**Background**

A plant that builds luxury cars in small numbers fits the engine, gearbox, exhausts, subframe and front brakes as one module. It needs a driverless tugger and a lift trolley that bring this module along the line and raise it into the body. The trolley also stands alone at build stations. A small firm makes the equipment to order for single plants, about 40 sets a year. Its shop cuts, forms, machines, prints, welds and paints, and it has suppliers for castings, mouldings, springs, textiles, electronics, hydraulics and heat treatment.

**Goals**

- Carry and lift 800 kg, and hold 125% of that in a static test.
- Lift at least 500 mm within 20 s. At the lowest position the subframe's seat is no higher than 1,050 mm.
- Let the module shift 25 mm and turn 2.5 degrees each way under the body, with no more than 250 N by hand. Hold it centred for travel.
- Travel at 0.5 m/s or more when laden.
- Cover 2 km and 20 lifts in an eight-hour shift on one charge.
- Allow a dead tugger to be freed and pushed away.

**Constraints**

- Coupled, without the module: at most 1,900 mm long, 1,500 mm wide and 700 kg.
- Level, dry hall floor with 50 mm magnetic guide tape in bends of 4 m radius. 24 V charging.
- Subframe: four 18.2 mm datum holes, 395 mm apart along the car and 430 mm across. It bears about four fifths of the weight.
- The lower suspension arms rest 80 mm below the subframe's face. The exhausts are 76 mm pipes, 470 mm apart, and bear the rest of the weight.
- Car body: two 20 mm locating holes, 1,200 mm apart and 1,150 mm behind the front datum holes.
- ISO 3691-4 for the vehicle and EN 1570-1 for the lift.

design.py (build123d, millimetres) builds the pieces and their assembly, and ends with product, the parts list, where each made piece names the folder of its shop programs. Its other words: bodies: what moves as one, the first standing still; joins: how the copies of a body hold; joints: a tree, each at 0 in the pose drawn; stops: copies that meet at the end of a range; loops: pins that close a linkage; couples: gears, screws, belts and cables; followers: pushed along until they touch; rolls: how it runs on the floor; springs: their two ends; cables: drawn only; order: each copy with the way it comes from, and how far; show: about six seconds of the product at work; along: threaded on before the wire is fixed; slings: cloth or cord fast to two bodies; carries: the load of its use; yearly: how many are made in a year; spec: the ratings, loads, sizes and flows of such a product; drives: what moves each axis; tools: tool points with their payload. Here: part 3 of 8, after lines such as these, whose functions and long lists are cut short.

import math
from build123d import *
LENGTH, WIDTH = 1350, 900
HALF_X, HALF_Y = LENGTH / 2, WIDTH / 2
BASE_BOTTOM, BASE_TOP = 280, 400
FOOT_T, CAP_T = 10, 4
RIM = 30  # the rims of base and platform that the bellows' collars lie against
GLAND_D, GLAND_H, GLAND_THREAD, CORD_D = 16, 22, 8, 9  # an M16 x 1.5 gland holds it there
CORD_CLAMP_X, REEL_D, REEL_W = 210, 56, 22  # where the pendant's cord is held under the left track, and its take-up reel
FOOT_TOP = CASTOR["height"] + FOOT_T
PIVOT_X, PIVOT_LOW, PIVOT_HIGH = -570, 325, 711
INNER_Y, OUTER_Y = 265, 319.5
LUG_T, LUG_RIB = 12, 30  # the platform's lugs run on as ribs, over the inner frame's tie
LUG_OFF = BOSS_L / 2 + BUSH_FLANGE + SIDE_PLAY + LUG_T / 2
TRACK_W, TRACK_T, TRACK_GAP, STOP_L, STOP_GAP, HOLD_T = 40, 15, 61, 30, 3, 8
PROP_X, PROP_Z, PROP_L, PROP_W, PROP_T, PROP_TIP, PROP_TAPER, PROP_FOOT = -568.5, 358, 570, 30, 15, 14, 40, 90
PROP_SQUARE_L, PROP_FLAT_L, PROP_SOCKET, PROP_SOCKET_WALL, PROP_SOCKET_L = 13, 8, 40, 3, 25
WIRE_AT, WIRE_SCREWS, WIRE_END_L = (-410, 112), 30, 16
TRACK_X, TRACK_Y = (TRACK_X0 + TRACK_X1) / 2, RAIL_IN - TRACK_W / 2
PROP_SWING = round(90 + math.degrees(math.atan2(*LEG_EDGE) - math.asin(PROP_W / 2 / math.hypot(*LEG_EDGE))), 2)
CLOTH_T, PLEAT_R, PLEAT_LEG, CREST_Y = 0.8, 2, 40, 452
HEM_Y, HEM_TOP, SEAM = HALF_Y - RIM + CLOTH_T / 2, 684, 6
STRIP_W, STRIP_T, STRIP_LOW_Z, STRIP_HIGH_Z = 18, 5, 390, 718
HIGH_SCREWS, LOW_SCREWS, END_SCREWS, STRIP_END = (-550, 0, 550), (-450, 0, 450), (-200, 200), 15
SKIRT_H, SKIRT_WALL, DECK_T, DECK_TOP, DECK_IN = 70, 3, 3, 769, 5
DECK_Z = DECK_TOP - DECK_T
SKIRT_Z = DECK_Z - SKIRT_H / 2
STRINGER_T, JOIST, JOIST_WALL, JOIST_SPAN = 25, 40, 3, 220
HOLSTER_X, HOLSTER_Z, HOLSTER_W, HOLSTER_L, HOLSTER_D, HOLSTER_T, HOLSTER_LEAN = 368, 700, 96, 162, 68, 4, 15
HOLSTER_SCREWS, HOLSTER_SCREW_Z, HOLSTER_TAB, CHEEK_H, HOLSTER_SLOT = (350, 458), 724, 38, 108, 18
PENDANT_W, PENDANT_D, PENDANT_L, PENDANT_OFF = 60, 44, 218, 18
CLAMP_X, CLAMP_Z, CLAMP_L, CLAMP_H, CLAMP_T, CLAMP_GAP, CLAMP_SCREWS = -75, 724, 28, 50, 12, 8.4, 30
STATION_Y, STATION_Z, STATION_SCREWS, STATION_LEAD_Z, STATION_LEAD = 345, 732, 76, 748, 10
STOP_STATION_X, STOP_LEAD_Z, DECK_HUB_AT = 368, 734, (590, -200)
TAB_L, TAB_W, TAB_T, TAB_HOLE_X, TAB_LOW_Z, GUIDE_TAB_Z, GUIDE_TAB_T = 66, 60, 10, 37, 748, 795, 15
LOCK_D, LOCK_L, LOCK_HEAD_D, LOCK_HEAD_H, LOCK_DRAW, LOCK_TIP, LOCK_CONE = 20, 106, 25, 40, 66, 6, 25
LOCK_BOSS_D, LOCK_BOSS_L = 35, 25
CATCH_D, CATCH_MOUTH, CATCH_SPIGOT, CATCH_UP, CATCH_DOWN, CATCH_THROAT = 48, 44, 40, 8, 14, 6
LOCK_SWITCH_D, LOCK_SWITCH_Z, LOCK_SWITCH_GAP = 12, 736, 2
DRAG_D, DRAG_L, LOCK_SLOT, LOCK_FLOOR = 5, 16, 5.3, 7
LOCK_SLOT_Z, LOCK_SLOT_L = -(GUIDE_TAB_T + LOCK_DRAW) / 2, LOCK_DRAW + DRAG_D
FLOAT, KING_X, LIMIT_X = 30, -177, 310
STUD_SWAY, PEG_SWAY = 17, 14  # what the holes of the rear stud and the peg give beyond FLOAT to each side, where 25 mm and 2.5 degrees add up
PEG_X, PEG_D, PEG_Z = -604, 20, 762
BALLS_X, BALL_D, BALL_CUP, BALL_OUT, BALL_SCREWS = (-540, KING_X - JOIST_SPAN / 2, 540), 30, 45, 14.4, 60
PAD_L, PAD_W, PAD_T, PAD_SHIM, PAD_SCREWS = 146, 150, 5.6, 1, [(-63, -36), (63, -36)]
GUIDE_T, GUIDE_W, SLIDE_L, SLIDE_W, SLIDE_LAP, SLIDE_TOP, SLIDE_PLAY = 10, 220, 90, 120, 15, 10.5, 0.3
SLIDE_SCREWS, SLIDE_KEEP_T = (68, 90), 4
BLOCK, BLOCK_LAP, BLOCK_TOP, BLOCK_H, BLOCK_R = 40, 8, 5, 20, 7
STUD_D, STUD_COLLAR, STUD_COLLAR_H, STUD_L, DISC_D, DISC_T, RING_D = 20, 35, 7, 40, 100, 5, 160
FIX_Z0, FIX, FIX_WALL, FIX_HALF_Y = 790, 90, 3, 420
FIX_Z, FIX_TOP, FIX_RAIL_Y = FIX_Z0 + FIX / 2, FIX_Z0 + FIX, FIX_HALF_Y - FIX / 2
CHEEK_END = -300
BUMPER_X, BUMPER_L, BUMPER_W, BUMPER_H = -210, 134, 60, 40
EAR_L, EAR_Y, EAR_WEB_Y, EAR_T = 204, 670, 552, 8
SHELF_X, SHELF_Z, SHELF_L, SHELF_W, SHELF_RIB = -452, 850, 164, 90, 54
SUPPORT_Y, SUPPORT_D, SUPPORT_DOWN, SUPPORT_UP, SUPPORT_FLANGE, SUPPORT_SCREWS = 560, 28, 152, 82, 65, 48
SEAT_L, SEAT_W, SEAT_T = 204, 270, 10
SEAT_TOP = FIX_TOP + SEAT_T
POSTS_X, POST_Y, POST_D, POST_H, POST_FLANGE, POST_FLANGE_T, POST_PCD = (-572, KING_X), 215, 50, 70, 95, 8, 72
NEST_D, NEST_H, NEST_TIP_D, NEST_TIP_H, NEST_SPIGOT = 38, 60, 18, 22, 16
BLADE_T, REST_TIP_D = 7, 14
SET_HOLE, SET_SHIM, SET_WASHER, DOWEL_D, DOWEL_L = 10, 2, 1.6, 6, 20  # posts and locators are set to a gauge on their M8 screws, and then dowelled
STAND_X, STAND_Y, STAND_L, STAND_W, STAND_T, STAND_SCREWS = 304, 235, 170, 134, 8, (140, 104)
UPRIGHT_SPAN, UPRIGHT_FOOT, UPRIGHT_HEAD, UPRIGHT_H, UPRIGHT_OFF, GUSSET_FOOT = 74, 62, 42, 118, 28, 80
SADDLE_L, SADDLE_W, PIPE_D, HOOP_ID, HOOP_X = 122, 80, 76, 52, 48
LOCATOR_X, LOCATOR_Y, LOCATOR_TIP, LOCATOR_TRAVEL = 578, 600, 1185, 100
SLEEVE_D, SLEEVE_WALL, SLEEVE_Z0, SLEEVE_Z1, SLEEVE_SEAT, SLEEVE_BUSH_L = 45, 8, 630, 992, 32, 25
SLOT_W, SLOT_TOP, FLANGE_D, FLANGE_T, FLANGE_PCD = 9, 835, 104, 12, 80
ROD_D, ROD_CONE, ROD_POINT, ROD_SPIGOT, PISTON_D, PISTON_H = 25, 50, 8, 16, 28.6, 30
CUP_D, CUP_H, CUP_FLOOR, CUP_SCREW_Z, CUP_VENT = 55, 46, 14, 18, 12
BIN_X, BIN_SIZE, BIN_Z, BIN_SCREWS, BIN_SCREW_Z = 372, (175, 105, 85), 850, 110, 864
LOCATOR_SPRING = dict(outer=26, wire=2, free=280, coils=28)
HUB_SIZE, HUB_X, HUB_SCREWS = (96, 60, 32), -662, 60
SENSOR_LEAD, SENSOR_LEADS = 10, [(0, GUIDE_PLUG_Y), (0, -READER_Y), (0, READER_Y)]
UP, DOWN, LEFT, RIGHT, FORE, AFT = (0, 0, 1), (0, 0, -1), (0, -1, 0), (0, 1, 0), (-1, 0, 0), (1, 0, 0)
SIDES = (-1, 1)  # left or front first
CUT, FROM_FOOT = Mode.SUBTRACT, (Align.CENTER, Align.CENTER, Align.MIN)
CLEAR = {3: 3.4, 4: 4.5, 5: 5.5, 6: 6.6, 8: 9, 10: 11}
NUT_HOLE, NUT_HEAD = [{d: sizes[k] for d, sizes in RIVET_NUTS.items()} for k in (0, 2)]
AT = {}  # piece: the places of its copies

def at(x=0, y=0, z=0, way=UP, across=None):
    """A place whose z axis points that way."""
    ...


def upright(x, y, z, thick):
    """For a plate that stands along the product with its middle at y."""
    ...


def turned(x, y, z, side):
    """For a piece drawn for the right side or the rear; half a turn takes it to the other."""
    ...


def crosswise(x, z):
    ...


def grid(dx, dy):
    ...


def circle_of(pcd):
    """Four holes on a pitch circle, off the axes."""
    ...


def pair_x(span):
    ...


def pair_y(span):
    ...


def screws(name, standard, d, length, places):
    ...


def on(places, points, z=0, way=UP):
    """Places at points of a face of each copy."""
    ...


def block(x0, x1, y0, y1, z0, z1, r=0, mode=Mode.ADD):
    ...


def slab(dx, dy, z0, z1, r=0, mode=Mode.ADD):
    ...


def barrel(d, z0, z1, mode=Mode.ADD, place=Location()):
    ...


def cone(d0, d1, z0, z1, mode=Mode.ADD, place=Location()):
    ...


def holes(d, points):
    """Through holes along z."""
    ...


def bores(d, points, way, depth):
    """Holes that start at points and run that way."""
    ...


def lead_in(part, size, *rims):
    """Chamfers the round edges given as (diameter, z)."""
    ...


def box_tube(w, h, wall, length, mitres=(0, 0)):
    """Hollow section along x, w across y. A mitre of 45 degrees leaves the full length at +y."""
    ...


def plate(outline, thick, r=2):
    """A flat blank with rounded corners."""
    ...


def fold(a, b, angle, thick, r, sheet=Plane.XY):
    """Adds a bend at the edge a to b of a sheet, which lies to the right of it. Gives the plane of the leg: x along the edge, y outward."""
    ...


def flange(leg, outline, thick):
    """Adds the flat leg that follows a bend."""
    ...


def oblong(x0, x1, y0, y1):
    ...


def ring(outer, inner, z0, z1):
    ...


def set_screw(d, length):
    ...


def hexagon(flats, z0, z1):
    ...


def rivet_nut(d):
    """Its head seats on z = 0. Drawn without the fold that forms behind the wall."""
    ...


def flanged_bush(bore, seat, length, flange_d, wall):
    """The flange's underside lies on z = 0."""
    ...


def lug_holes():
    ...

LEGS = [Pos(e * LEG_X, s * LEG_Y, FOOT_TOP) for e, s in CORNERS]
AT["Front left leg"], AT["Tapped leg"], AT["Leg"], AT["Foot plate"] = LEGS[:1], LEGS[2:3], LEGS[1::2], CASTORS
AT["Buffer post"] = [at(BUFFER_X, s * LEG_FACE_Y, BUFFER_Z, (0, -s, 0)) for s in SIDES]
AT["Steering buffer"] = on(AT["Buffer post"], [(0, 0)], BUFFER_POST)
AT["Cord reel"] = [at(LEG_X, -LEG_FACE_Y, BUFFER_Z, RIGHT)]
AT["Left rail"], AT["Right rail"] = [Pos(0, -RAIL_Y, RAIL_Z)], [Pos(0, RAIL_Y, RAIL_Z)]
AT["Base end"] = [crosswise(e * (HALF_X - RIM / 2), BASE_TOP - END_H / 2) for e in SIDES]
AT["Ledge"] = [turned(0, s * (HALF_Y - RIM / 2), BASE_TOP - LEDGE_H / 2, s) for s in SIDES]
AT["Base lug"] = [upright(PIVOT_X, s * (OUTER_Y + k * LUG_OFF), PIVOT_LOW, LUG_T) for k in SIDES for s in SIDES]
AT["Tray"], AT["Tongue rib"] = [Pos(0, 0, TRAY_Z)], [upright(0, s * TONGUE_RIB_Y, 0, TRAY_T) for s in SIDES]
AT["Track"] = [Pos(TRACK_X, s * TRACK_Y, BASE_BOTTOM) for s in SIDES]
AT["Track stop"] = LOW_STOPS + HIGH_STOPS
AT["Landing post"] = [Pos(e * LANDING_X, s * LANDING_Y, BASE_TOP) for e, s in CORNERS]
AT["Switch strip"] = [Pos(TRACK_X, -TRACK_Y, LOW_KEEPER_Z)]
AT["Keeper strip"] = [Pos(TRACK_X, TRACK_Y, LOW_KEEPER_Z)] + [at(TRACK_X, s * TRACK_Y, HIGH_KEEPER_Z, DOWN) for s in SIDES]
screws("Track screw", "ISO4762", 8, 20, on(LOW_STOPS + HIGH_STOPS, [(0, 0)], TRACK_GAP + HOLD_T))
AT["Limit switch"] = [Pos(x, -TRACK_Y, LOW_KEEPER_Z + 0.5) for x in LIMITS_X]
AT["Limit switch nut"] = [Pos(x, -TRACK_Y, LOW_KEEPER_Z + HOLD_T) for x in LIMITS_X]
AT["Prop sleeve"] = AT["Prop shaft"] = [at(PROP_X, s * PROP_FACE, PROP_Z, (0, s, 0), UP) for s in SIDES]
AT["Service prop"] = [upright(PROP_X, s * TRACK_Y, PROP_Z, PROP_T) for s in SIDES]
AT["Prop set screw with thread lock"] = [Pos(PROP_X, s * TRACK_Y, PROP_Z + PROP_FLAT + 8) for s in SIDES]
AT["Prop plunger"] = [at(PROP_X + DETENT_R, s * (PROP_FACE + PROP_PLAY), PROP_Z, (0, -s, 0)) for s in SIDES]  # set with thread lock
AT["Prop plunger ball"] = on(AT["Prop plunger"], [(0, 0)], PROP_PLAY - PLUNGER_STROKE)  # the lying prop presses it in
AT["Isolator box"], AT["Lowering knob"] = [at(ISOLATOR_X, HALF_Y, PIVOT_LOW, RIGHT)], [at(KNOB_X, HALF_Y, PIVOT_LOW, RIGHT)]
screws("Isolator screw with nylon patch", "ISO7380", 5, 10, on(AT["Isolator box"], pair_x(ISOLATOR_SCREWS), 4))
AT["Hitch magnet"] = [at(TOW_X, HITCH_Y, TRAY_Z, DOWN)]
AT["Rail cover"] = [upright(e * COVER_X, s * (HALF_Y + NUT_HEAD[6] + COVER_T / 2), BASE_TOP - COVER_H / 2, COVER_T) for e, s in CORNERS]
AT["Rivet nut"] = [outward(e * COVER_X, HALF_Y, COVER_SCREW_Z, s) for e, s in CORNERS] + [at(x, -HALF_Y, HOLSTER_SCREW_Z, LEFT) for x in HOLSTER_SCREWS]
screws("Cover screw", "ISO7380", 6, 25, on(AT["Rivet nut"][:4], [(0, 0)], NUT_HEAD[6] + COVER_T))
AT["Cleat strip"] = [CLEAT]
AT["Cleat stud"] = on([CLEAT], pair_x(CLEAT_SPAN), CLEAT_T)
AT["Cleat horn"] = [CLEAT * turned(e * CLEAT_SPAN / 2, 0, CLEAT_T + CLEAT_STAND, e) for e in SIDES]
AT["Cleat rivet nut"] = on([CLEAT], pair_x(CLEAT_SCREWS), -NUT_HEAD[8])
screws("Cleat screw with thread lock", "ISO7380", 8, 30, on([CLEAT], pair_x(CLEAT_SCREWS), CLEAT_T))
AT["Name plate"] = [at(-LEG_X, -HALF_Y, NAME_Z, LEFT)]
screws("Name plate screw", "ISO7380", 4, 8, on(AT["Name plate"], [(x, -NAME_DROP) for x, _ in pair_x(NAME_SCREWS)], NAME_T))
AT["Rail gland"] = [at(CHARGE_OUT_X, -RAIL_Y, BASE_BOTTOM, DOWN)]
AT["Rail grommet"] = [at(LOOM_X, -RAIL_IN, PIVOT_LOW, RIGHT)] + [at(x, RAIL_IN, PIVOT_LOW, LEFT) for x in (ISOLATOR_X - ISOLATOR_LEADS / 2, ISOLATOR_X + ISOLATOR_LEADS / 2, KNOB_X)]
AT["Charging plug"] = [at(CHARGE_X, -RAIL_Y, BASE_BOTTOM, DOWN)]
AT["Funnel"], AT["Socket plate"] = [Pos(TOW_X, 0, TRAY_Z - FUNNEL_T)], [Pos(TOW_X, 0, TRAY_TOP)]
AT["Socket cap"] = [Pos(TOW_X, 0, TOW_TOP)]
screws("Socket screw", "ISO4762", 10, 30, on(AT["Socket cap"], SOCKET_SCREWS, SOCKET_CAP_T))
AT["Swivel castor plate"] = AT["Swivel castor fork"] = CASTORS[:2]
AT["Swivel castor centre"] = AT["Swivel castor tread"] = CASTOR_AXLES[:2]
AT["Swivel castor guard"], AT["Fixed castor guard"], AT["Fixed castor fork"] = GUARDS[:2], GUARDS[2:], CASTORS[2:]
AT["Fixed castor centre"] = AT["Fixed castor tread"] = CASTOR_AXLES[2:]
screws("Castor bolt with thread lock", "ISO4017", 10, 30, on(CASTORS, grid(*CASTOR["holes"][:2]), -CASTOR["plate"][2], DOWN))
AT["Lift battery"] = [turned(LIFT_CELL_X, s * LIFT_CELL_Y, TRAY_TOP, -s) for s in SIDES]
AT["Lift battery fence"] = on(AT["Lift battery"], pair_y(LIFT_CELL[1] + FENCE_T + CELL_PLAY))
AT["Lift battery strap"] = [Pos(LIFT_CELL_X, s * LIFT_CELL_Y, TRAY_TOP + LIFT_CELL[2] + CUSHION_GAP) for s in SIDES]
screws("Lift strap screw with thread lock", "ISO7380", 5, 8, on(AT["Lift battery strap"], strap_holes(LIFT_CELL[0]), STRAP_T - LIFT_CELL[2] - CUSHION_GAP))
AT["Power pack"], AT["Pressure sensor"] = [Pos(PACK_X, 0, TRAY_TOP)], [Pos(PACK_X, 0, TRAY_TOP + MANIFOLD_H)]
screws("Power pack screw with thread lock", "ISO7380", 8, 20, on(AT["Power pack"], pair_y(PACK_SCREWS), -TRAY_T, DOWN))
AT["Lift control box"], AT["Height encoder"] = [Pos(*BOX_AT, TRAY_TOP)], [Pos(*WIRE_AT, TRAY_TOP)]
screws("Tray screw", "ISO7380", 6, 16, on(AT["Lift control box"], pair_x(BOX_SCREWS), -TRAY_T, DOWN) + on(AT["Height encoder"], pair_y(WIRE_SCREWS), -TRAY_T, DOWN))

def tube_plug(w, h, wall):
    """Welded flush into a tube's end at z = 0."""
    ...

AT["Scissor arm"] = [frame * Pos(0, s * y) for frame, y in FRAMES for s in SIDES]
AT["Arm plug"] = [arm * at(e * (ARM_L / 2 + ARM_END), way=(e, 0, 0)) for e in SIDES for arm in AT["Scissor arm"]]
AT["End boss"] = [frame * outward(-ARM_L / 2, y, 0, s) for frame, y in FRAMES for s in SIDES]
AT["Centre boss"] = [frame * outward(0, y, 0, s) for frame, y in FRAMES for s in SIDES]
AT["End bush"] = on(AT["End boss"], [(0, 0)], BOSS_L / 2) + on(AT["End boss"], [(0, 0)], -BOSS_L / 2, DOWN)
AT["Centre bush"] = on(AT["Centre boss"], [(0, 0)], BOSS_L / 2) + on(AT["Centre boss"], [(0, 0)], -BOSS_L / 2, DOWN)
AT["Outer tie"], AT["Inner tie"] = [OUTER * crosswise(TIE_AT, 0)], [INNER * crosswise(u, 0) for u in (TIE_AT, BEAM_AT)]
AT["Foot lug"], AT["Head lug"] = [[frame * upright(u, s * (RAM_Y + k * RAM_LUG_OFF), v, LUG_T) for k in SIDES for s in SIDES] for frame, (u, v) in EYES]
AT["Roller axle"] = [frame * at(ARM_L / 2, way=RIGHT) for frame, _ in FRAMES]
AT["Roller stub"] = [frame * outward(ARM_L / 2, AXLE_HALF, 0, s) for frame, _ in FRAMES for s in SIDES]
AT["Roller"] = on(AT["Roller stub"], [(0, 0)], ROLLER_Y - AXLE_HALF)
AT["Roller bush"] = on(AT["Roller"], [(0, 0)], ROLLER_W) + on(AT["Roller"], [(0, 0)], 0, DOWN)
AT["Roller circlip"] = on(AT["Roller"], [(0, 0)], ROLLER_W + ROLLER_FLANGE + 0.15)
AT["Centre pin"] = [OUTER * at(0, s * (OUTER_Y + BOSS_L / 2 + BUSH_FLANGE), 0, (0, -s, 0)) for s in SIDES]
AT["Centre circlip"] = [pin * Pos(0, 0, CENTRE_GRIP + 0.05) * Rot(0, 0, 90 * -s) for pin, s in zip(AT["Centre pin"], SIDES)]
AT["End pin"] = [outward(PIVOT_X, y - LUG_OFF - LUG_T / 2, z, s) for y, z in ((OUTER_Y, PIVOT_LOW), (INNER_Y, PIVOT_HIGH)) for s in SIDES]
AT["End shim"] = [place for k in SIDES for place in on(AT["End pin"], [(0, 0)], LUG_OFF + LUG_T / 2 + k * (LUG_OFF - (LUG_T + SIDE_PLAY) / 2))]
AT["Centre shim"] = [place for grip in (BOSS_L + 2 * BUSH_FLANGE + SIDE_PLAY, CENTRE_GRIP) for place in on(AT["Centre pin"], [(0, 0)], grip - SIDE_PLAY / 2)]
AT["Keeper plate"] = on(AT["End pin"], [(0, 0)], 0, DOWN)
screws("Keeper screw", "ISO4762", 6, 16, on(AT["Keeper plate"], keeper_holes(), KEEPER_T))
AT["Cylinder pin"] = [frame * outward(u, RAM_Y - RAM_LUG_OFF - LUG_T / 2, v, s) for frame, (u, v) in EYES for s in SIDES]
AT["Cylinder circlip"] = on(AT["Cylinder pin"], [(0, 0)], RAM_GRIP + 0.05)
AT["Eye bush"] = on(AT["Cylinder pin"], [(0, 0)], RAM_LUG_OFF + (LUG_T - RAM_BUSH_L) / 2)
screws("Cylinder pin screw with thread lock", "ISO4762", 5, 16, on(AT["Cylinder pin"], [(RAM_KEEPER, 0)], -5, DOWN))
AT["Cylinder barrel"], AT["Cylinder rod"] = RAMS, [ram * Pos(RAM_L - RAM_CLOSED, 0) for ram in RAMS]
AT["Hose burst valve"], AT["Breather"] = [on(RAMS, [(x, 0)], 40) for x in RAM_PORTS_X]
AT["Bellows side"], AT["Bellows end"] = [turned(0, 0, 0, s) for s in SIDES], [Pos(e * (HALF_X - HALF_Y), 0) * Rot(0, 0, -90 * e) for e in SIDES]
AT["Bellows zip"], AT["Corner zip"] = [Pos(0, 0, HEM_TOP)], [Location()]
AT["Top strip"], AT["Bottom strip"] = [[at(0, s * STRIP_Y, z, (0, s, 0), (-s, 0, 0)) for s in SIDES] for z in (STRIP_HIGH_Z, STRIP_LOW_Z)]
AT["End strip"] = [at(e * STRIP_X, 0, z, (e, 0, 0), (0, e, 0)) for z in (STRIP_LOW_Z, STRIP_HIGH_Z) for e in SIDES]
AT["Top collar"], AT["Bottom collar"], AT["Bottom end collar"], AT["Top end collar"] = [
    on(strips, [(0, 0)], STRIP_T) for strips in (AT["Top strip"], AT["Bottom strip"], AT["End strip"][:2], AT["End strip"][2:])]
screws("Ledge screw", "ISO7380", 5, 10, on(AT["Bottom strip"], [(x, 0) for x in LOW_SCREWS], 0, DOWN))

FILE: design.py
screws("Base collar screw", "ISO7380", 5, 40, on(AT["End strip"][:2], [(x, 0) for x in END_SCREWS], STRIP_T + CLOTH_T + RIM))
screws("Platform collar screw", "ISO7380", 5, 40, on(AT["Top strip"], [(x, 0) for x in HIGH_SCREWS], STRIP_T + CLOTH_T + RIM) + on(AT["End strip"][2:], [(x, 0) for x in END_SCREWS], STRIP_T + CLOTH_T + RIM))


# ------------------------------------------------------------------ platform
def skirt(length, places):
    """A side of the platform's frame, with its outside toward +y."""
    with BuildPart() as tube:
        add(box_tube(RIM, SKIRT_H, SKIRT_WALL, length, (1, 1)))
        bores(CLEAR[5], [(x, RIM / 2, STRIP_HIGH_Z - SKIRT_Z) for x in places], LEFT, RIM)
    return tube.part


def station_holes(middle, lead_z=STATION_LEAD_Z):
    bores(4, [(middle + x, RIM / 2, STATION_Z - SKIRT_Z) for x, _ in pair_x(STATION_SCREWS)], LEFT, SKIRT_WALL)
    bores(STATION_LEAD, [(middle, RIM / 2, lead_z - SKIRT_Z)], LEFT, RIM)


def make_right_skirt():
    with BuildPart() as tube:
        add(skirt(LENGTH, HIGH_SCREWS))
        station_holes(STOP_STATION_X, STOP_LEAD_Z)
    return tube.part


def make_left_skirt():
    with BuildPart() as tube:
        add(skirt(LENGTH, HIGH_SCREWS))
        bores(NUT_HOLE[6], [(-x, RIM / 2, HOLSTER_SCREW_Z - SKIRT_Z) for x in HOLSTER_SCREWS], LEFT, SKIRT_WALL)
        bores(4, [(-CLAMP_X - x, RIM / 2, CLAMP_Z + z - SKIRT_Z) for x, z in pair_y(CLAMP_SCREWS)], LEFT, SKIRT_WALL)
    return tube.part


def make_front_skirt():
    with BuildPart() as tube:
        add(skirt(WIDTH, END_SCREWS))
        bores(LOCK_SWITCH_D, [(0, RIM / 2, LOCK_SWITCH_Z - SKIRT_Z)], LEFT, SKIRT_WALL)
        bores(SENSOR_LEAD, [(0, -RIM / 2, LOCK_SWITCH_Z - SKIRT_Z)], RIGHT, SKIRT_WALL)
    return tube.part


def make_rear_skirt():
    with BuildPart() as tube:
        add(make_front_skirt())
        for s in SIDES:
            station_holes(s * STATION_Y)
    return tube.part


def make_deck():
    with BuildPart() as deck:
        slab(LENGTH - 2 * DECK_IN, WIDTH - 2 * DECK_IN, 0, DECK_T, 5)
        block(KING_X - SLIDE_L / 2 - FLOAT - 6, KING_X + SLIDE_L / 2 + FLOAT + 6, -SLIDE_W / 2 - SLIDE_LAP - 8, SLIDE_W / 2 + SLIDE_LAP + 8, 0, DECK_T, 6, CUT)
        for x, wide, sway in ((LIMIT_X, STUD_D + 2 * FLOAT + 16, STUD_SWAY), (PEG_X, PEG_D + 2 * FLOAT, PEG_SWAY)):
            with BuildSketch():
                with Locations((x, 0)):
                    SlotCenterToCenter(2 * sway, wide, rotation=90)
            extrude(amount=DECK_T, mode=CUT)
        holes(5, [(DECK_HUB_AT[0], DECK_HUB_AT[1] + y) for _, y in pair_y(HUB_SCREWS)])
        holes(4, [WIRE_AT] + [(x + dx, s * (FIX_RAIL_Y + dy)) for x in BALLS_X for s in SIDES for dx, dy in PAD_SCREWS])
    return deck.part


def make_stringer():
    """Stiffens the deck under the ball pads, and is the upper rollers' track."""
    with BuildPart() as bar:
        slab(LENGTH - 2 * RIM, TRACK_W, 0, STRINGER_T)
    return bar.part


def make_joist():
    return box_tube(JOIST, JOIST, JOIST_WALL, 2 * TRACK_Y - TRACK_W)


def make_joist_plug():
    return tube_plug(JOIST, JOIST, JOIST_WALL)


def make_platform_lug():
    """A beam from the front skirt to the first joist; it is welded up the whole wall of each."""
    wall, joist, top = RIM - HALF_X - PIVOT_X, KING_X - (JOIST_SPAN + JOIST) / 2 - PIVOT_X, DECK_Z - PIVOT_HIGH
    rib = [(42, top - LUG_RIB - 12), (54, top - LUG_RIB), (joist - 60, top - LUG_RIB), (joist, top - JOIST + JOIST_WALL), (joist, top)]
    with BuildPart() as lug:
        add(plate([(wall, top), (wall, top - SKIRT_H + SEAM + 2), (-45, -36), (18, -36), (38, -15), *rib], LUG_T, 2))
        lug_holes()
    return lug.part


def make_wire_end():
    """Holds the height encoder's wire under the deck."""
    with BuildPart() as end:
        barrel(4, -DECK_T, 0)
        hexagon(7, 0, 6)
        cone(6, 3, 6, WIRE_END_L)
    return end.part


def lock_tab(thick, hole):
    with BuildPart() as tab:
        with BuildSketch() as flat:
            Rectangle(TAB_L, TAB_W, align=(Align.MIN, Align.CENTER))
            fillet(flat.vertices().group_by(Axis.X)[-1], 12)
        extrude(amount=thick)
        holes(hole, [(TAB_HOLE_X, 0)])
    return tab.part


def make_lock_tab():
    return lock_tab(TAB_T, CATCH_SPIGOT + 1)


def make_lock_socket():
    """A funnel that catches the pin's tip 19 mm off centre. It is tacked with the pin in it; z = 0 is its seat on the tab."""
    with BuildPart() as socket:
        barrel(CATCH_SPIGOT, -CATCH_DOWN, 0)
        barrel(CATCH_D, 0, CATCH_UP)
        holes(LOCK_D, [(0, 0)])
        cone(LOCK_D, CATCH_MOUTH, CATCH_THROAT - CATCH_DOWN, CATCH_UP, CUT)
    return socket.part


def make_lock_guide_tab():
    with BuildPart() as tab:
        add(lock_tab(GUIDE_TAB_T, LOCK_D))
        bores(DRAG_D, [(TAB_L, 0, GUIDE_TAB_T / 2)], FORE, TAB_L - TAB_HOLE_X)
    return tab.part


def make_lock_guide_boss():
    """Under its tab: together they guide the pin over two diameters."""
    return ring(LOCK_BOSS_D, LOCK_D, -LOCK_BOSS_L, 0)


def make_drag_screw():
    return set_screw(DRAG_D, DRAG_L)


def make_lock_pin():
    """Centres the fixture for travel. A nylon-tipped screw bears on its slot's floor: it keeps the pin captive, and up when drawn."""
    shank = LOCK_D - 0.3
    with BuildPart() as pin:
        barrel(LOCK_HEAD_D, 0, LOCK_HEAD_H - 12)
        cone(LOCK_HEAD_D, 12, LOCK_HEAD_H - 12, LOCK_HEAD_H)
        barrel(shank, LOCK_CONE - LOCK_L, 0)
        cone(LOCK_TIP, shank, -LOCK_L, LOCK_CONE - LOCK_L)
        with BuildSketch(Plane.YZ.offset(LOCK_FLOOR)):
            with Locations((0, LOCK_SLOT_Z)):
                SlotOverall(LOCK_SLOT_L, LOCK_SLOT, rotation=90)
        extrude(amount=LOCK_D, mode=CUT)
    return pin.part


def make_holster_back():
    """Leans out from the platform; y runs up along it."""
    half, r = HOLSTER_W / 2, HOLSTER_T
    with BuildPart() as back:
        block(-half, half, -HOLSTER_L, 0, 0, HOLSTER_T)
        tab = fold((-half, 0), (half, 0), HOLSTER_LEAN, HOLSTER_T, r)
        reach = HOLSTER_SCREWS[1] - HOLSTER_X + half + 12
        flange(tab, [(0, 0), (HOLSTER_W, 0), (HOLSTER_W, 12), (reach, 12), (reach, HOLSTER_TAB), (0, HOLSTER_TAB)], HOLSTER_T)
        rise = HOLSTER_SCREW_Z - HOLSTER_Z - (r + HOLSTER_T) * math.sin(math.radians(HOLSTER_LEAN))
        bores(CLEAR[6], [tab.from_local_coords((x - HOLSTER_X + half, rise)) for x in HOLSTER_SCREWS], tuple(tab.z_dir), HOLSTER_T)
        floor, deep, gap = fold((half, -HOLSTER_L), (-half, -HOLSTER_L), 90, HOLSTER_T, r), HOLSTER_D - r, HOLSTER_SLOT / 2
        flange(floor, [(0, 0), (HOLSTER_W, 0), (HOLSTER_W, deep), (half + gap, deep), (half + gap, 20), (half - gap, 20), (half - gap, deep), (0, deep)], HOLSTER_T)
    return back.part


def make_holster_cheek():
    """One side of the pocket, with its half of the front."""
    r = HOLSTER_T
    with BuildPart() as cheek:
        lip = (HOLSTER_W - HOLSTER_SLOT) / 2 - r
        block(-lip, 0, -CHEEK_H / 2, CHEEK_H / 2, 0, HOLSTER_T)
        flange(fold((0, CHEEK_H / 2), (0, -CHEEK_H / 2), -90, HOLSTER_T, r), oblong(0, CHEEK_H, 0, HOLSTER_D + HOLSTER_T - r), HOLSTER_T)
    return cheek.part


def make_pendant():
    """Stands on y = 0; its hanging rib lies against the holster."""
    with BuildPart() as case:
        block(-PENDANT_W / 2, PENDANT_W / 2, 0, PENDANT_L, PENDANT_OFF, PENDANT_OFF + PENDANT_D)
        fillet(case.edges(), 9)
        block(-18, 18, 12, 50, 0, PENDANT_OFF + 1, 6)
        barrel(HOLSTER_SLOT - 2, -1, 12, place=at(0, 0, PENDANT_OFF + PENDANT_D / 2, LEFT))
    return case.part


def pendant_key(y, d, high):
    with BuildPart() as key:
        barrel(d, PENDANT_OFF + PENDANT_D, PENDANT_OFF + PENDANT_D + high, place=Pos(0, y))
        fillet(key.edges().sort_by(Axis.Z)[-1], 1.5)
    return key.part


def make_pendant_up_key():
    return pendant_key(150, 28, 4)


def make_pendant_down_key():
    return pendant_key(120, 28, 4)


def make_pendant_stop_key():
    return pendant_key(84, 16, 8)


def make_cord_clamp():
    """Holds the cord in a round groove with flared mouths."""
    axis = at(0, 0, CLAMP_GAP / 2, AFT)
    with BuildPart() as clamp:
        slab(CLAMP_L, CLAMP_H, 0, CLAMP_T, 3)
        barrel(CLAMP_GAP + 0.4, -CLAMP_L, CLAMP_L, CUT, axis)
        block(-CLAMP_L, CLAMP_L, -CLAMP_GAP / 2, CLAMP_GAP / 2, 0, CLAMP_GAP / 2, mode=CUT)
        for e in SIDES:
            cone(CORD_D, CORD_D + 4, CLAMP_L / 2 - 6, CLAMP_L / 2, CUT, at(0, 0, CLAMP_GAP / 2, (e, 0, 0)))
        holes(CLEAR[4], pair_y(CLAMP_SCREWS))
    return clamp.part


def make_skirt_bush():
    return flanged_bush(STATION_LEAD - 2, STATION_LEAD, RIM + 1, STATION_LEAD + 3, 1.5)


def make_button_station():
    with BuildPart() as station:
        slab(58, 62, 0, 26, 5)
        slab(STATION_SCREWS + 14, 20, 0, 4, 3)
        holes(CLEAR[4], pair_x(STATION_SCREWS))
    return station.part


def make_button_station_cover():
    with BuildPart() as cover:
        slab(58, 62, 26, 52, 5)
        barrel(30, 52, 62)
    return cover.part


def make_stop_station():
    with BuildPart() as station:
        add(make_button_station())
        slab(58, 62, 26, 52, 5)
    return station.part


def make_stop_station_button():
    with BuildPart() as button:
        barrel(22, 52, 64)
        barrel(40, 64, 78)
        fillet(button.edges().sort_by(Axis.Z)[-1], 9)
    return button.part


HOLSTER = Pos(HOLSTER_X, -HALF_Y - NUT_HEAD[6] - 2 * HOLSTER_T * (1 - math.cos(math.radians(HOLSTER_LEAN))), HOLSTER_Z) * Rot(90 - HOLSTER_LEAN, 0, 0)
PENDANT = HOLSTER * Pos(0, -HOLSTER_L - HOLSTER_T, HOLSTER_T)
AT["Left skirt"], AT["Right skirt"] = [[turned(0, s * (HALF_Y - RIM / 2), SKIRT_Z, s)] for s in SIDES]
AT["Front skirt"], AT["Rear skirt"] = [[Pos(e * (HALF_X - RIM / 2), 0, SKIRT_Z) * Rot(0, 0, -90 * e)] for e in SIDES]
AT["Deck"], AT["Wire end"] = [Pos(0, 0, DECK_Z)], [at(*WIRE_AT, DECK_Z, DOWN)]
AT["Stringer"] = [Pos(0, s * TRACK_Y, DECK_Z - STRINGER_T) for s in SIDES]
AT["Joist"] = [crosswise(KING_X + e * JOIST_SPAN / 2, DECK_Z - JOIST / 2) for e in SIDES]
AT["Joist plug"] = [joist * at(e * (TRACK_Y - TRACK_W / 2), way=(e, 0, 0)) for e in SIDES for joist in AT["Joist"]]
AT["Platform lug"] = [upright(PIVOT_X, s * (INNER_Y + k * LUG_OFF), PIVOT_HIGH, LUG_T) for k in SIDES for s in SIDES]
AT["Prop socket"] = [Pos(PROP_X + PROP_L * math.cos(math.radians(PROP_SWING)), s * TRACK_Y, DECK_Z - STRINGER_T - PROP_SOCKET_L / 2) * Rot(0, 90, 0) for s in SIDES]
AT["Lock tab"], AT["Lock guide tab"] = [[turned(e * HALF_X, 0, z, e) for e in SIDES] for z in (TAB_LOW_Z, GUIDE_TAB_Z)]
AT["Lock socket"], AT["Lock guide boss"] = on(AT["Lock tab"], [(TAB_HOLE_X, 0)], TAB_T), on(AT["Lock guide tab"], [(TAB_HOLE_X, 0)])
AT["Lock pin"] = on(AT["Lock guide tab"], [(TAB_HOLE_X, 0)], GUIDE_TAB_T)
AT["Drag screw"] = on(AT["Lock guide tab"], [(TAB_HOLE_X + LOCK_FLOOR + DRAG_L, 0)], GUIDE_TAB_T / 2, AFT)
AT["Limit switch"] += [at(e * (HALF_X + TAB_HOLE_X - LOCK_D / 2 - LOCK_SWITCH_GAP), 0, LOCK_SWITCH_Z, (-e, 0, 0)) for e in SIDES]  # these two see a lock pin that is home
AT["Limit switch nut"] += [at(e * HALF_X, 0, LOCK_SWITCH_Z, (e, 0, 0)) for e in SIDES]
AT["Holster back"] = [HOLSTER]
AT["Holster cheek"] = [HOLSTER * turned(e * (HOLSTER_W / 2 - HOLSTER_T), CHEEK_H / 2 - HOLSTER_L - HOLSTER_T, HOLSTER_D + HOLSTER_T, e) for e in SIDES]
screws("Holster screw with thread lock", "ISO7380", 6, 25, on(AT["Rivet nut"][4:], [(0, 0)], NUT_HEAD[6] + HOLSTER_T))
AT["Pendant"] = AT["Pendant up key"] = AT["Pendant down key"] = AT["Pendant stop key"] = [PENDANT]
AT["Cord clamp"] = [at(CLAMP_X, -HALF_Y, CLAMP_Z, LEFT), at(CORD_CLAMP_X, -TRACK_Y, BASE_BOTTOM, DOWN)]
screws("Clamp screw", "ISO7380", 4, 16, on(AT["Cord clamp"], pair_y(CLAMP_SCREWS), CLAMP_T))
AT["Button station"] = AT["Button station cover"] = [at(HALF_X, s * STATION_Y, STATION_Z, AFT) for s in SIDES]
AT["Stop station"] = AT["Stop station button"] = [at(STOP_STATION_X, HALF_Y, STATION_Z, RIGHT)]
AT["Skirt bush"] = [at(HALF_X - RIM, s * STATION_Y, STATION_LEAD_Z, FORE) for s in SIDES] + [at(STOP_STATION_X, HALF_Y - RIM, STOP_LEAD_Z, LEFT)]
screws("Station screw with nylon patch", "ISO7380", 4, 8, on(AT["Button station"] + AT["Stop station"], pair_x(STATION_SCREWS), 4))


# ------------------------------------------------------------------ float: the fixture rolls on balls, and a cross slide, two studs and a peg bound it
def make_ball_pad(thick=PAD_T):
    with BuildPart() as pad:
        slab(PAD_L, PAD_W, 0, thick, 6)
        holes(CLEAR[4], PAD_SCREWS)
    return pad.part


def make_pad_shim():
    """Chosen from 0.2 to 2 mm, until all six balls bear: each then carries 200 kg at most."""
    return make_ball_pad(PAD_SHIM)


def make_ball_unit():
    """Its flange seats on z = 0; the ball looks down."""
    with BuildPart() as cup:
        barrel(BALL_CUP, -3.6, 23)
        barrel(BALL_SCREWS + 14, -3, 0)
        holes(CLEAR[3], pair_x(BALL_SCREWS))
        with Locations((0, 0, BALL_D / 2 - BALL_OUT)):
            Sphere(BALL_D / 2 + 0.02, mode=CUT)
    return cup.part


def make_ball_unit_ball():
    with BuildPart() as ball:
        with Locations((0, 0, BALL_D / 2 - BALL_OUT)):
            Sphere(BALL_D / 2)
    return ball.part


def make_slide_guide():
    with BuildPart() as guide:
        slab(JOIST_SPAN - JOIST, GUIDE_W, 0, GUIDE_T, 4)
        slab(SLIDE_L + 2 * FLOAT, SLIDE_W, 0, GUIDE_T, 5, CUT)
    return guide.part


def make_cross_slide():
    """Its flange lies on the guide at z = 0."""
    with BuildPart() as slide:
        slab(SLIDE_L, SLIDE_W + 2 * SLIDE_LAP, 0, SLIDE_TOP, BLOCK_R)
        slab(SLIDE_L, SLIDE_W - 2 * SLIDE_PLAY, -GUIDE_T - SLIDE_PLAY, 0, BLOCK_R)
        slab(BLOCK, BLOCK + 2 * FLOAT, -2 * GUIDE_T, SLIDE_TOP, BLOCK_R - 0.5, CUT)
        holes(CLEAR[4], grid(*SLIDE_SCREWS))
    return slide.part


def make_slide_keeper():
    with BuildPart() as keeper:
        slab(SLIDE_L, SLIDE_W + 2 * SLIDE_LAP, 0, SLIDE_KEEP_T, BLOCK_R)
        slab(STUD_D + 6, STUD_D + 2 * FLOAT + 6, 0, SLIDE_KEEP_T, 10, CUT)
        holes(4, grid(*SLIDE_SCREWS))
    return keeper.part


def make_slide_block():
    with BuildPart() as puck:
        slab(BLOCK + 2 * BLOCK_LAP, BLOCK, 0, BLOCK_TOP, BLOCK_R)
        slab(BLOCK - SLIDE_PLAY, BLOCK, -BLOCK_H, 0, BLOCK_R)
        holes(STUD_D, [(0, 0)])
    return puck.part


def make_float_stud():
    """Hangs from the underside of a cross tube at z = 0."""
    journal = STUD_D - 0.15
    with BuildPart() as pin:
        barrel(STUD_D - 0.2, -FIX_WALL, 0)
        barrel(STUD_COLLAR, 0, STUD_COLLAR_H)
        barrel(journal, STUD_COLLAR_H, STUD_L)
        lead_in(pin, 1, (journal, STUD_L))
        barrel(8, STUD_L - 14, STUD_L, CUT)
    return pin.part


def make_float_peg():
    """Runs in an oblong hole of the deck: with the rear stud it keeps every ball on its pad, whatever the shift and turn."""
    with BuildPart() as peg:
        barrel(PEG_D, 0, FIX_TOP - PEG_Z)
    return peg.part


def make_hold_down_disc():
    return ring(DISC_D, CLEAR[8], 0, DISC_T)


def make_limit_ring():
    """Its hole is longer across the car, where a shift and a turn add up; the hold-down disc always laps its long sides."""
    with BuildPart() as part:
        barrel(RING_D, 0, GUIDE_T)
        with BuildSketch():
            SlotCenterToCenter(2 * STUD_SWAY, STUD_D + 2 * FLOAT, rotation=90)
        extrude(amount=GUIDE_T, mode=CUT)
    return part.part


AT["Pad shim"], AT["Ball pad"] = [[turned(x, s * FIX_RAIL_Y, z, s) for x in BALLS_X for s in SIDES] for z in (DECK_TOP, DECK_TOP + PAD_SHIM)]
screws("Pad screw", "ISO7380", 4, 12, on(AT["Ball pad"], PAD_SCREWS, PAD_T))
AT["Ball unit"] = AT["Ball unit ball"] = [Pos(x, s * FIX_RAIL_Y, FIX_Z0) for x in BALLS_X for s in SIDES]
screws("Ball unit screw", "ISO7380", 3, 6, on(AT["Ball unit"], pair_x(BALL_SCREWS), -3, DOWN))
AT["Slide guide"], AT["Limit ring"] = [Pos(KING_X, 0, DECK_Z - GUIDE_T)], [Pos(LIMIT_X, 0, DECK_Z - GUIDE_T)]
AT["Cross slide"], AT["Slide block"] = [Pos(KING_X, 0, DECK_Z)], [Pos(KING_X, 0, DECK_Z + SLIDE_TOP)]
AT["Slide keeper"] = [Pos(KING_X, 0, DECK_Z - GUIDE_T - SLIDE_PLAY - SLIDE_KEEP_T)]
screws("Slide screw", "ISO4762", 4, 25, on(AT["Cross slide"], grid(*SLIDE_SCREWS), SLIDE_TOP))
AT["Float stud"] = [at(x, 0, FIX_Z0, DOWN) for x in (KING_X, LIMIT_X)]
AT["Float peg"] = [Pos(PEG_X, 0, PEG_Z)]
AT["Hold down disc"] = on(AT["Float stud"], [(0, 0)], STUD_L)
screws("Disc screw with thread lock", "ISO7380", 8, 16, on(AT["Hold down disc"], [(0, 0)], DISC_T))

# ------------------------------------------------------------------ fixture
def fixture_tube(length, mitres=(0, 0)):
    return box_tube(FIX, FIX, FIX_WALL, length, mitres)


def make_fixture_rail(bin_holes=False):
    with BuildPart() as rail:
        add(fixture_tube(LENGTH - 2 * FIX))
        bores(BALL_CUP + 1, [(x, 0, -FIX / 2) for x in BALLS_X], UP, FIX_WALL)
        bores(3, [(x + dx, 0, -FIX / 2) for x in BALLS_X for dx, _ in pair_x(BALL_SCREWS)], UP, FIX_WALL)
        if bin_holes:
            bores(NUT_HOLE[5], [(BIN_X + x, FIX / 2, BIN_SCREW_Z - FIX_Z) for x, _ in pair_x(BIN_SCREWS)], LEFT, FIX_WALL)
    return rail.part


def make_fixture_bin_rail():
    return make_fixture_rail(bin_holes=True)


def make_fixture_front():
    with BuildPart() as tube:
        add(fixture_tube(2 * (FIX_HALF_Y + FIX), (1, 1)))
        holes(PEG_D, [(0, FIX / 2 - HALF_X - PEG_X)])
    return tube.part


def make_fixture_rear():
    return fixture_tube(2 * EAR_WEB_Y)


def make_fixture_cheek():
    return fixture_tube(HALF_X + CHEEK_END, (1, 0))


def make_tube_cap():
    """Closes the fixture's cheeks and the legs."""
    with BuildPart() as cap:
        slab(FIX - FIX_WALL, FIX - FIX_WALL, 0, CAP_T, 8)
    return cap.part


def make_fixture_cross_tube():
    with BuildPart() as tube:
        add(fixture_tube(2 * (FIX_HALF_Y - FIX)))
        bores(STUD_D, [(0, 0, -FIX / 2)], UP, FIX_WALL)
    return tube.part


def make_side_block():
    with BuildPart() as bar:
        slab(BUMPER_L, BUMPER_W, -BUMPER_H / 2, BUMPER_H / 2)
    return bar.part


def make_ear_stub():
    return fixture_tube(EAR_WEB_Y - FIX_HALF_Y)


def make_ear_web():
    with BuildPart() as web:
        slab(EAR_L, FIX, 0, EAR_T, 2)
    return web.part


def make_ear_plate():
    """Drawn about the locator, with y outward."""
    with BuildPart() as top:
        block(HALF_X - EAR_L - LOCATOR_X, HALF_X - LOCATOR_X, FIX_HALF_Y - LOCATOR_Y, EAR_Y - LOCATOR_Y, 0, EAR_T, 4)
        holes(SLEEVE_D + 3, [(0, 0)])
        holes(8, circle_of(FLANGE_PCD))
        holes(DOWEL_D, pair_x(FLANGE_PCD))
    return top.part


def rib(out, down, thick):
    """A gusset with its square corner at the origin."""
    return plate([(0, 0), (0, -down), (8, -down), (out, -6), (out, 0)], thick, 0)


def make_ear_rib():
    return rib(EAR_Y - EAR_WEB_Y - EAR_T - 3, FIX - 3, EAR_T)


def make_shelf():
    with BuildPart() as shelf:
        slab(SHELF_L, SHELF_W, 0, EAR_T, 3)
        off = SUPPORT_Y - FIX_HALF_Y - FIX - SHELF_W / 2
        holes(SUPPORT_D + 0.5, [(0, off)])
        holes(6, [(x, off) for x, _ in pair_x(SUPPORT_SCREWS)])
    return shelf.part


def make_shelf_rib():
    return rib(SHELF_W - 3, SHELF_RIB, EAR_T)


def make_arm_support():
    """Holds up the lower suspension arm; the shank below is a grip for setting it in."""
    with BuildPart() as support:
        barrel(SUPPORT_D, 8 - SUPPORT_DOWN, 0)
        cone(SUPPORT_D - 8, SUPPORT_D, -SUPPORT_DOWN, 8 - SUPPORT_DOWN)
        barrel(SUPPORT_FLANGE - 1, 0, 8)
        barrel(SUPPORT_D, 8, SUPPORT_UP)
        lead_in(support, 1, (SUPPORT_FLANGE - 1, 8), (SUPPORT_D, SUPPORT_UP))
        holes(CLEAR[6], pair_x(SUPPORT_SCREWS))
    return support.part


def seat(y):
    """A pad on the frame, drawn about what stands on it at y."""
    block(-SEAT_L / 2, SEAT_L / 2, FIX_HALF_Y - SEAT_W - y, FIX_HALF_Y - y, 0, SEAT_T, 5)


def make_post_seat():
    with BuildPart() as pad:
        seat(POST_Y)
        holes(8, circle_of(POST_PCD))
        holes(DOWEL_D, pair_x(POST_PCD))
    return pad.part


def make_stand_seat():
    with BuildPart() as pad:
        seat(STAND_Y)
        holes(8, grid(*STAND_SCREWS))
    return pad.part


def make_post():
    """z = 0 is the seat's top; it stands on a shim."""
    flange_d, top = POST_FLANGE - 1, SET_SHIM + POST_FLANGE_T
    with BuildPart() as post:
        barrel(flange_d, SET_SHIM, top)
        barrel(POST_D, top, POST_H)
        barrel(NEST_SPIGOT, POST_H - 26, POST_H, CUT)
        lead_in(post, 0.8, (flange_d, SET_SHIM), (flange_d, top), (POST_D, POST_H), (NEST_SPIGOT, POST_H))
        holes(SET_HOLE, circle_of(POST_PCD))
        holes(DOWEL_D, pair_x(POST_PCD))
    return post.part


def make_post_shim():
    """Chosen from 0.5 to 3 mm, until the four shoulders lie in one plane."""
    with BuildPart() as shim:
        barrel(POST_FLANGE - 1, 0, SET_SHIM)
        holes(SET_HOLE, circle_of(POST_PCD) + pair_x(POST_PCD))
    return shim.part


def make_post_nest(tip=NEST_TIP_D):
    """The subframe rests on its shoulder, and its tip enters the first datum hole."""
    spigot, top = NEST_SPIGOT + 0.03, NEST_H + NEST_TIP_H
    with BuildPart() as nest:
        barrel(spigot, -22, 0)
        barrel(NEST_D, 0, NEST_H)
        barrel(tip, NEST_H, top - 12)
        cone(tip, tip - 10, top - 12, top)
        lead_in(nest, 1, (spigot, -22), (NEST_D, NEST_H))
    return nest.part


def make_blade_nest():
    """Its tip is relieved toward the round one, so that it only stops the subframe from turning."""
    with BuildPart() as nest:
        add(make_post_nest())
        for s in SIDES:
            block(-NEST_D, NEST_D, *sorted((s * BLADE_T / 2, s * NEST_D)), NEST_H, NEST_H + NEST_TIP_H, mode=CUT)
    return nest.part


def make_post_rest():
    """Only carries: its tip stands free in its hole."""
    return make_post_nest(REST_TIP_D)


def make_setting_washer():
    return ring(16, 8.4, 0, SET_WASHER)


def make_dowel():
    with BuildPart() as pin:
        barrel(DOWEL_D, 0, DOWEL_L)
        lead_in(pin, 0.6, (DOWEL_D, 0), (DOWEL_D, DOWEL_L))
    return pin.part


def make_stand_base():
    with BuildPart() as base:
        slab(STAND_L, STAND_W, 0, STAND_T, 5)
        holes(CLEAR[8], grid(*STAND_SCREWS))
    return base.part


def make_stand_upright():
    return plate([(-UPRIGHT_FOOT / 2, 0), (UPRIGHT_FOOT / 2, 0), (UPRIGHT_HEAD / 2, UPRIGHT_H), (-UPRIGHT_HEAD / 2, UPRIGHT_H)], STAND_T, 0)


def make_stand_gusset():
    return plate([(0, 0), (GUSSET_FOOT, 0), (UPRIGHT_HEAD, UPRIGHT_H), (0, UPRIGHT_H)], STAND_T, 0)


def make_stand_saddle():
    with BuildPart() as saddle:
        slab(SADDLE_L, SADDLE_W, 0, STAND_T, 4)
    return saddle.part


def make_stand_hoop():
    """The exhaust pipe's end butts against it."""
    with BuildPart() as hoop:
        barrel(PIPE_D, 0, STAND_T, place=Pos(0, PIPE_D / 2))
        block(-PIPE_D / 4, PIPE_D / 4, 0, PIPE_D / 4, 0, STAND_T)
        holes(HOOP_ID, [(0, PIPE_D / 2)])
    return hoop.part


def make_locator_sleeve():
    """Its slot looks toward +y."""
    high = SLEEVE_Z1 - SLEEVE_Z0
    with BuildPart() as sleeve:
        add(ring(SLEEVE_D, SLEEVE_D - 2 * SLEEVE_WALL, 0, high))
        barrel(SLEEVE_SEAT, high - SLEEVE_BUSH_L, high, CUT)
        lead_in(sleeve, 0.8, (SLEEVE_SEAT, high), (SLEEVE_D, high), (SLEEVE_D, 0))
        with BuildSketch(Plane.XZ):
            with Locations((0, SLOT_TOP - SLEEVE_Z0 - LOCATOR_TRAVEL / 2)):
                SlotCenterToCenter(LOCATOR_TRAVEL + 0.5, SLOT_W, rotation=90)
        extrude(amount=-SLEEVE_D, mode=CUT)
        bores(6, [(0, -SLEEVE_D / 2, CUP_SCREW_Z)], RIGHT, SLEEVE_WALL + 1)
    return sleeve.part


def make_locator_flange():
    with BuildPart() as collar:
        add(ring(FLANGE_D, SLEEVE_D + 0.3, 0, FLANGE_T))
        holes(SET_HOLE, circle_of(FLANGE_PCD))
        holes(DOWEL_D, pair_x(FLANGE_PCD))
    return collar.part


def make_locator_rod():
    """Finds a datum hole of the body, and sinks against its spring as the lift rises; z = 0 is the guide screw."""
    top, spigot = LOCATOR_TIP - SLOT_TOP, ROD_SPIGOT - 0.05
    with BuildPart() as rod:
        barrel(spigot, 1 - PISTON_H / 2, PISTON_H / 2)
        barrel(ROD_D, PISTON_H / 2, top - ROD_CONE)
        cone(ROD_D, ROD_POINT, top - ROD_CONE, top)
        lead_in(rod, 0.8, (spigot, 1 - PISTON_H / 2))
        bores(5, [(0, ROD_D / 2, 0)], LEFT, ROD_D)
    return rod.part


def make_locator_piston():
    with BuildPart() as piston:
        add(ring(PISTON_D, ROD_SPIGOT, -PISTON_H / 2, PISTON_H / 2))
        lead_in(piston, 0.5, *[(d, e * PISTON_H / 2) for d in (PISTON_D, ROD_SPIGOT) for e in SIDES])
        bores(CLEAR[5], [(0, PISTON_D / 2, 0)], LEFT, PISTON_D / 2)
    return piston.part


def make_locator_bush():
    return ring(SLEEVE_SEAT, ROD_D + 0.05, 0, SLEEVE_BUSH_L)


LOCATOR_FITTED = SLOT_TOP - PISTON_H / 2 - SLEEVE_Z0


def coil(spring, fitted):
    return ring(spring["outer"], spring["outer"] - 2 * spring["wire"], 0, fitted)


def make_locator_spring():
    return coil(LOCATOR_SPRING, LOCATOR_FITTED)


def make_locator_cup():
    outer, bore, top = CUP_D - 0.6, SLEEVE_D + 0.2, CUP_H - CUP_FLOOR
    with BuildPart() as cup:
        barrel(outer, -CUP_FLOOR, top)
        barrel(bore, 0, top, CUT)
        barrel(CUP_VENT, -CUP_FLOOR, 0, CUT)
        lead_in(cup, 0.8, (outer, -CUP_FLOOR), (outer, top), (bore, top))
        bores(CLEAR[6], [(0, -CUP_D / 2, CUP_SCREW_Z)], RIGHT, CUP_D / 2)
    return cup.part


def make_bin_rivet_nut():
    return rivet_nut(5)


def make_parts_bin():
    """Hangs by its wall at y = 0."""
    dx, dy, high = BIN_SIZE
    with BuildPart() as tub:
        block(-dx / 2, dx / 2, 0, dy, 0, high, 6)
        block(2.5 - dx / 2, dx / 2 - 2.5, 2.5, dy - 2.5, 2.5, high, 4, CUT)
        for k in range(-2, 4):  # stiffening ribs above the rail
            add(at(k * 28 - 15, way=AFT) * plate([(1, SEAT_TOP - BIN_Z + 2), (1, high), (-3, high), (-14, SEAT_TOP - BIN_Z + 2)], 3, 0))
        bores(CLEAR[5], [(x, 0, BIN_SCREW_Z - BIN_Z) for x, _ in pair_x(BIN_SCREWS)], RIGHT, 3)
    return tub.part


EAR_X, CHEEK_Y = HALF_X - EAR_L / 2, FIX_HALF_Y + FIX / 2
STANDS = [Pos(STAND_X, s * STAND_Y, SEAT_TOP) for s in SIDES]
LOCATORS = [turned(LOCATOR_X, s * LOCATOR_Y, 0, s) for s in SIDES]
AT["Fixture rail"], AT["Fixture bin rail"] = [[Pos(0, s * FIX_RAIL_Y, FIX_Z)] for s in SIDES]
AT["Fixture front"], AT["Fixture rear"] = [[crosswise(e * (HALF_X - FIX / 2), FIX_Z)] for e in SIDES]
AT["Fixture cheek"] = [Pos((CHEEK_END - HALF_X) / 2, s * CHEEK_Y, FIX_Z) * Rot(90 - 90 * s, 0, 0) for s in SIDES]
AT["Tube cap"] = [at(CHEEK_END, s * CHEEK_Y, FIX_Z, AFT) for s in SIDES] + on(LEGS, [(0, 0)], BASE_TOP - CAP_T - FOOT_TOP)
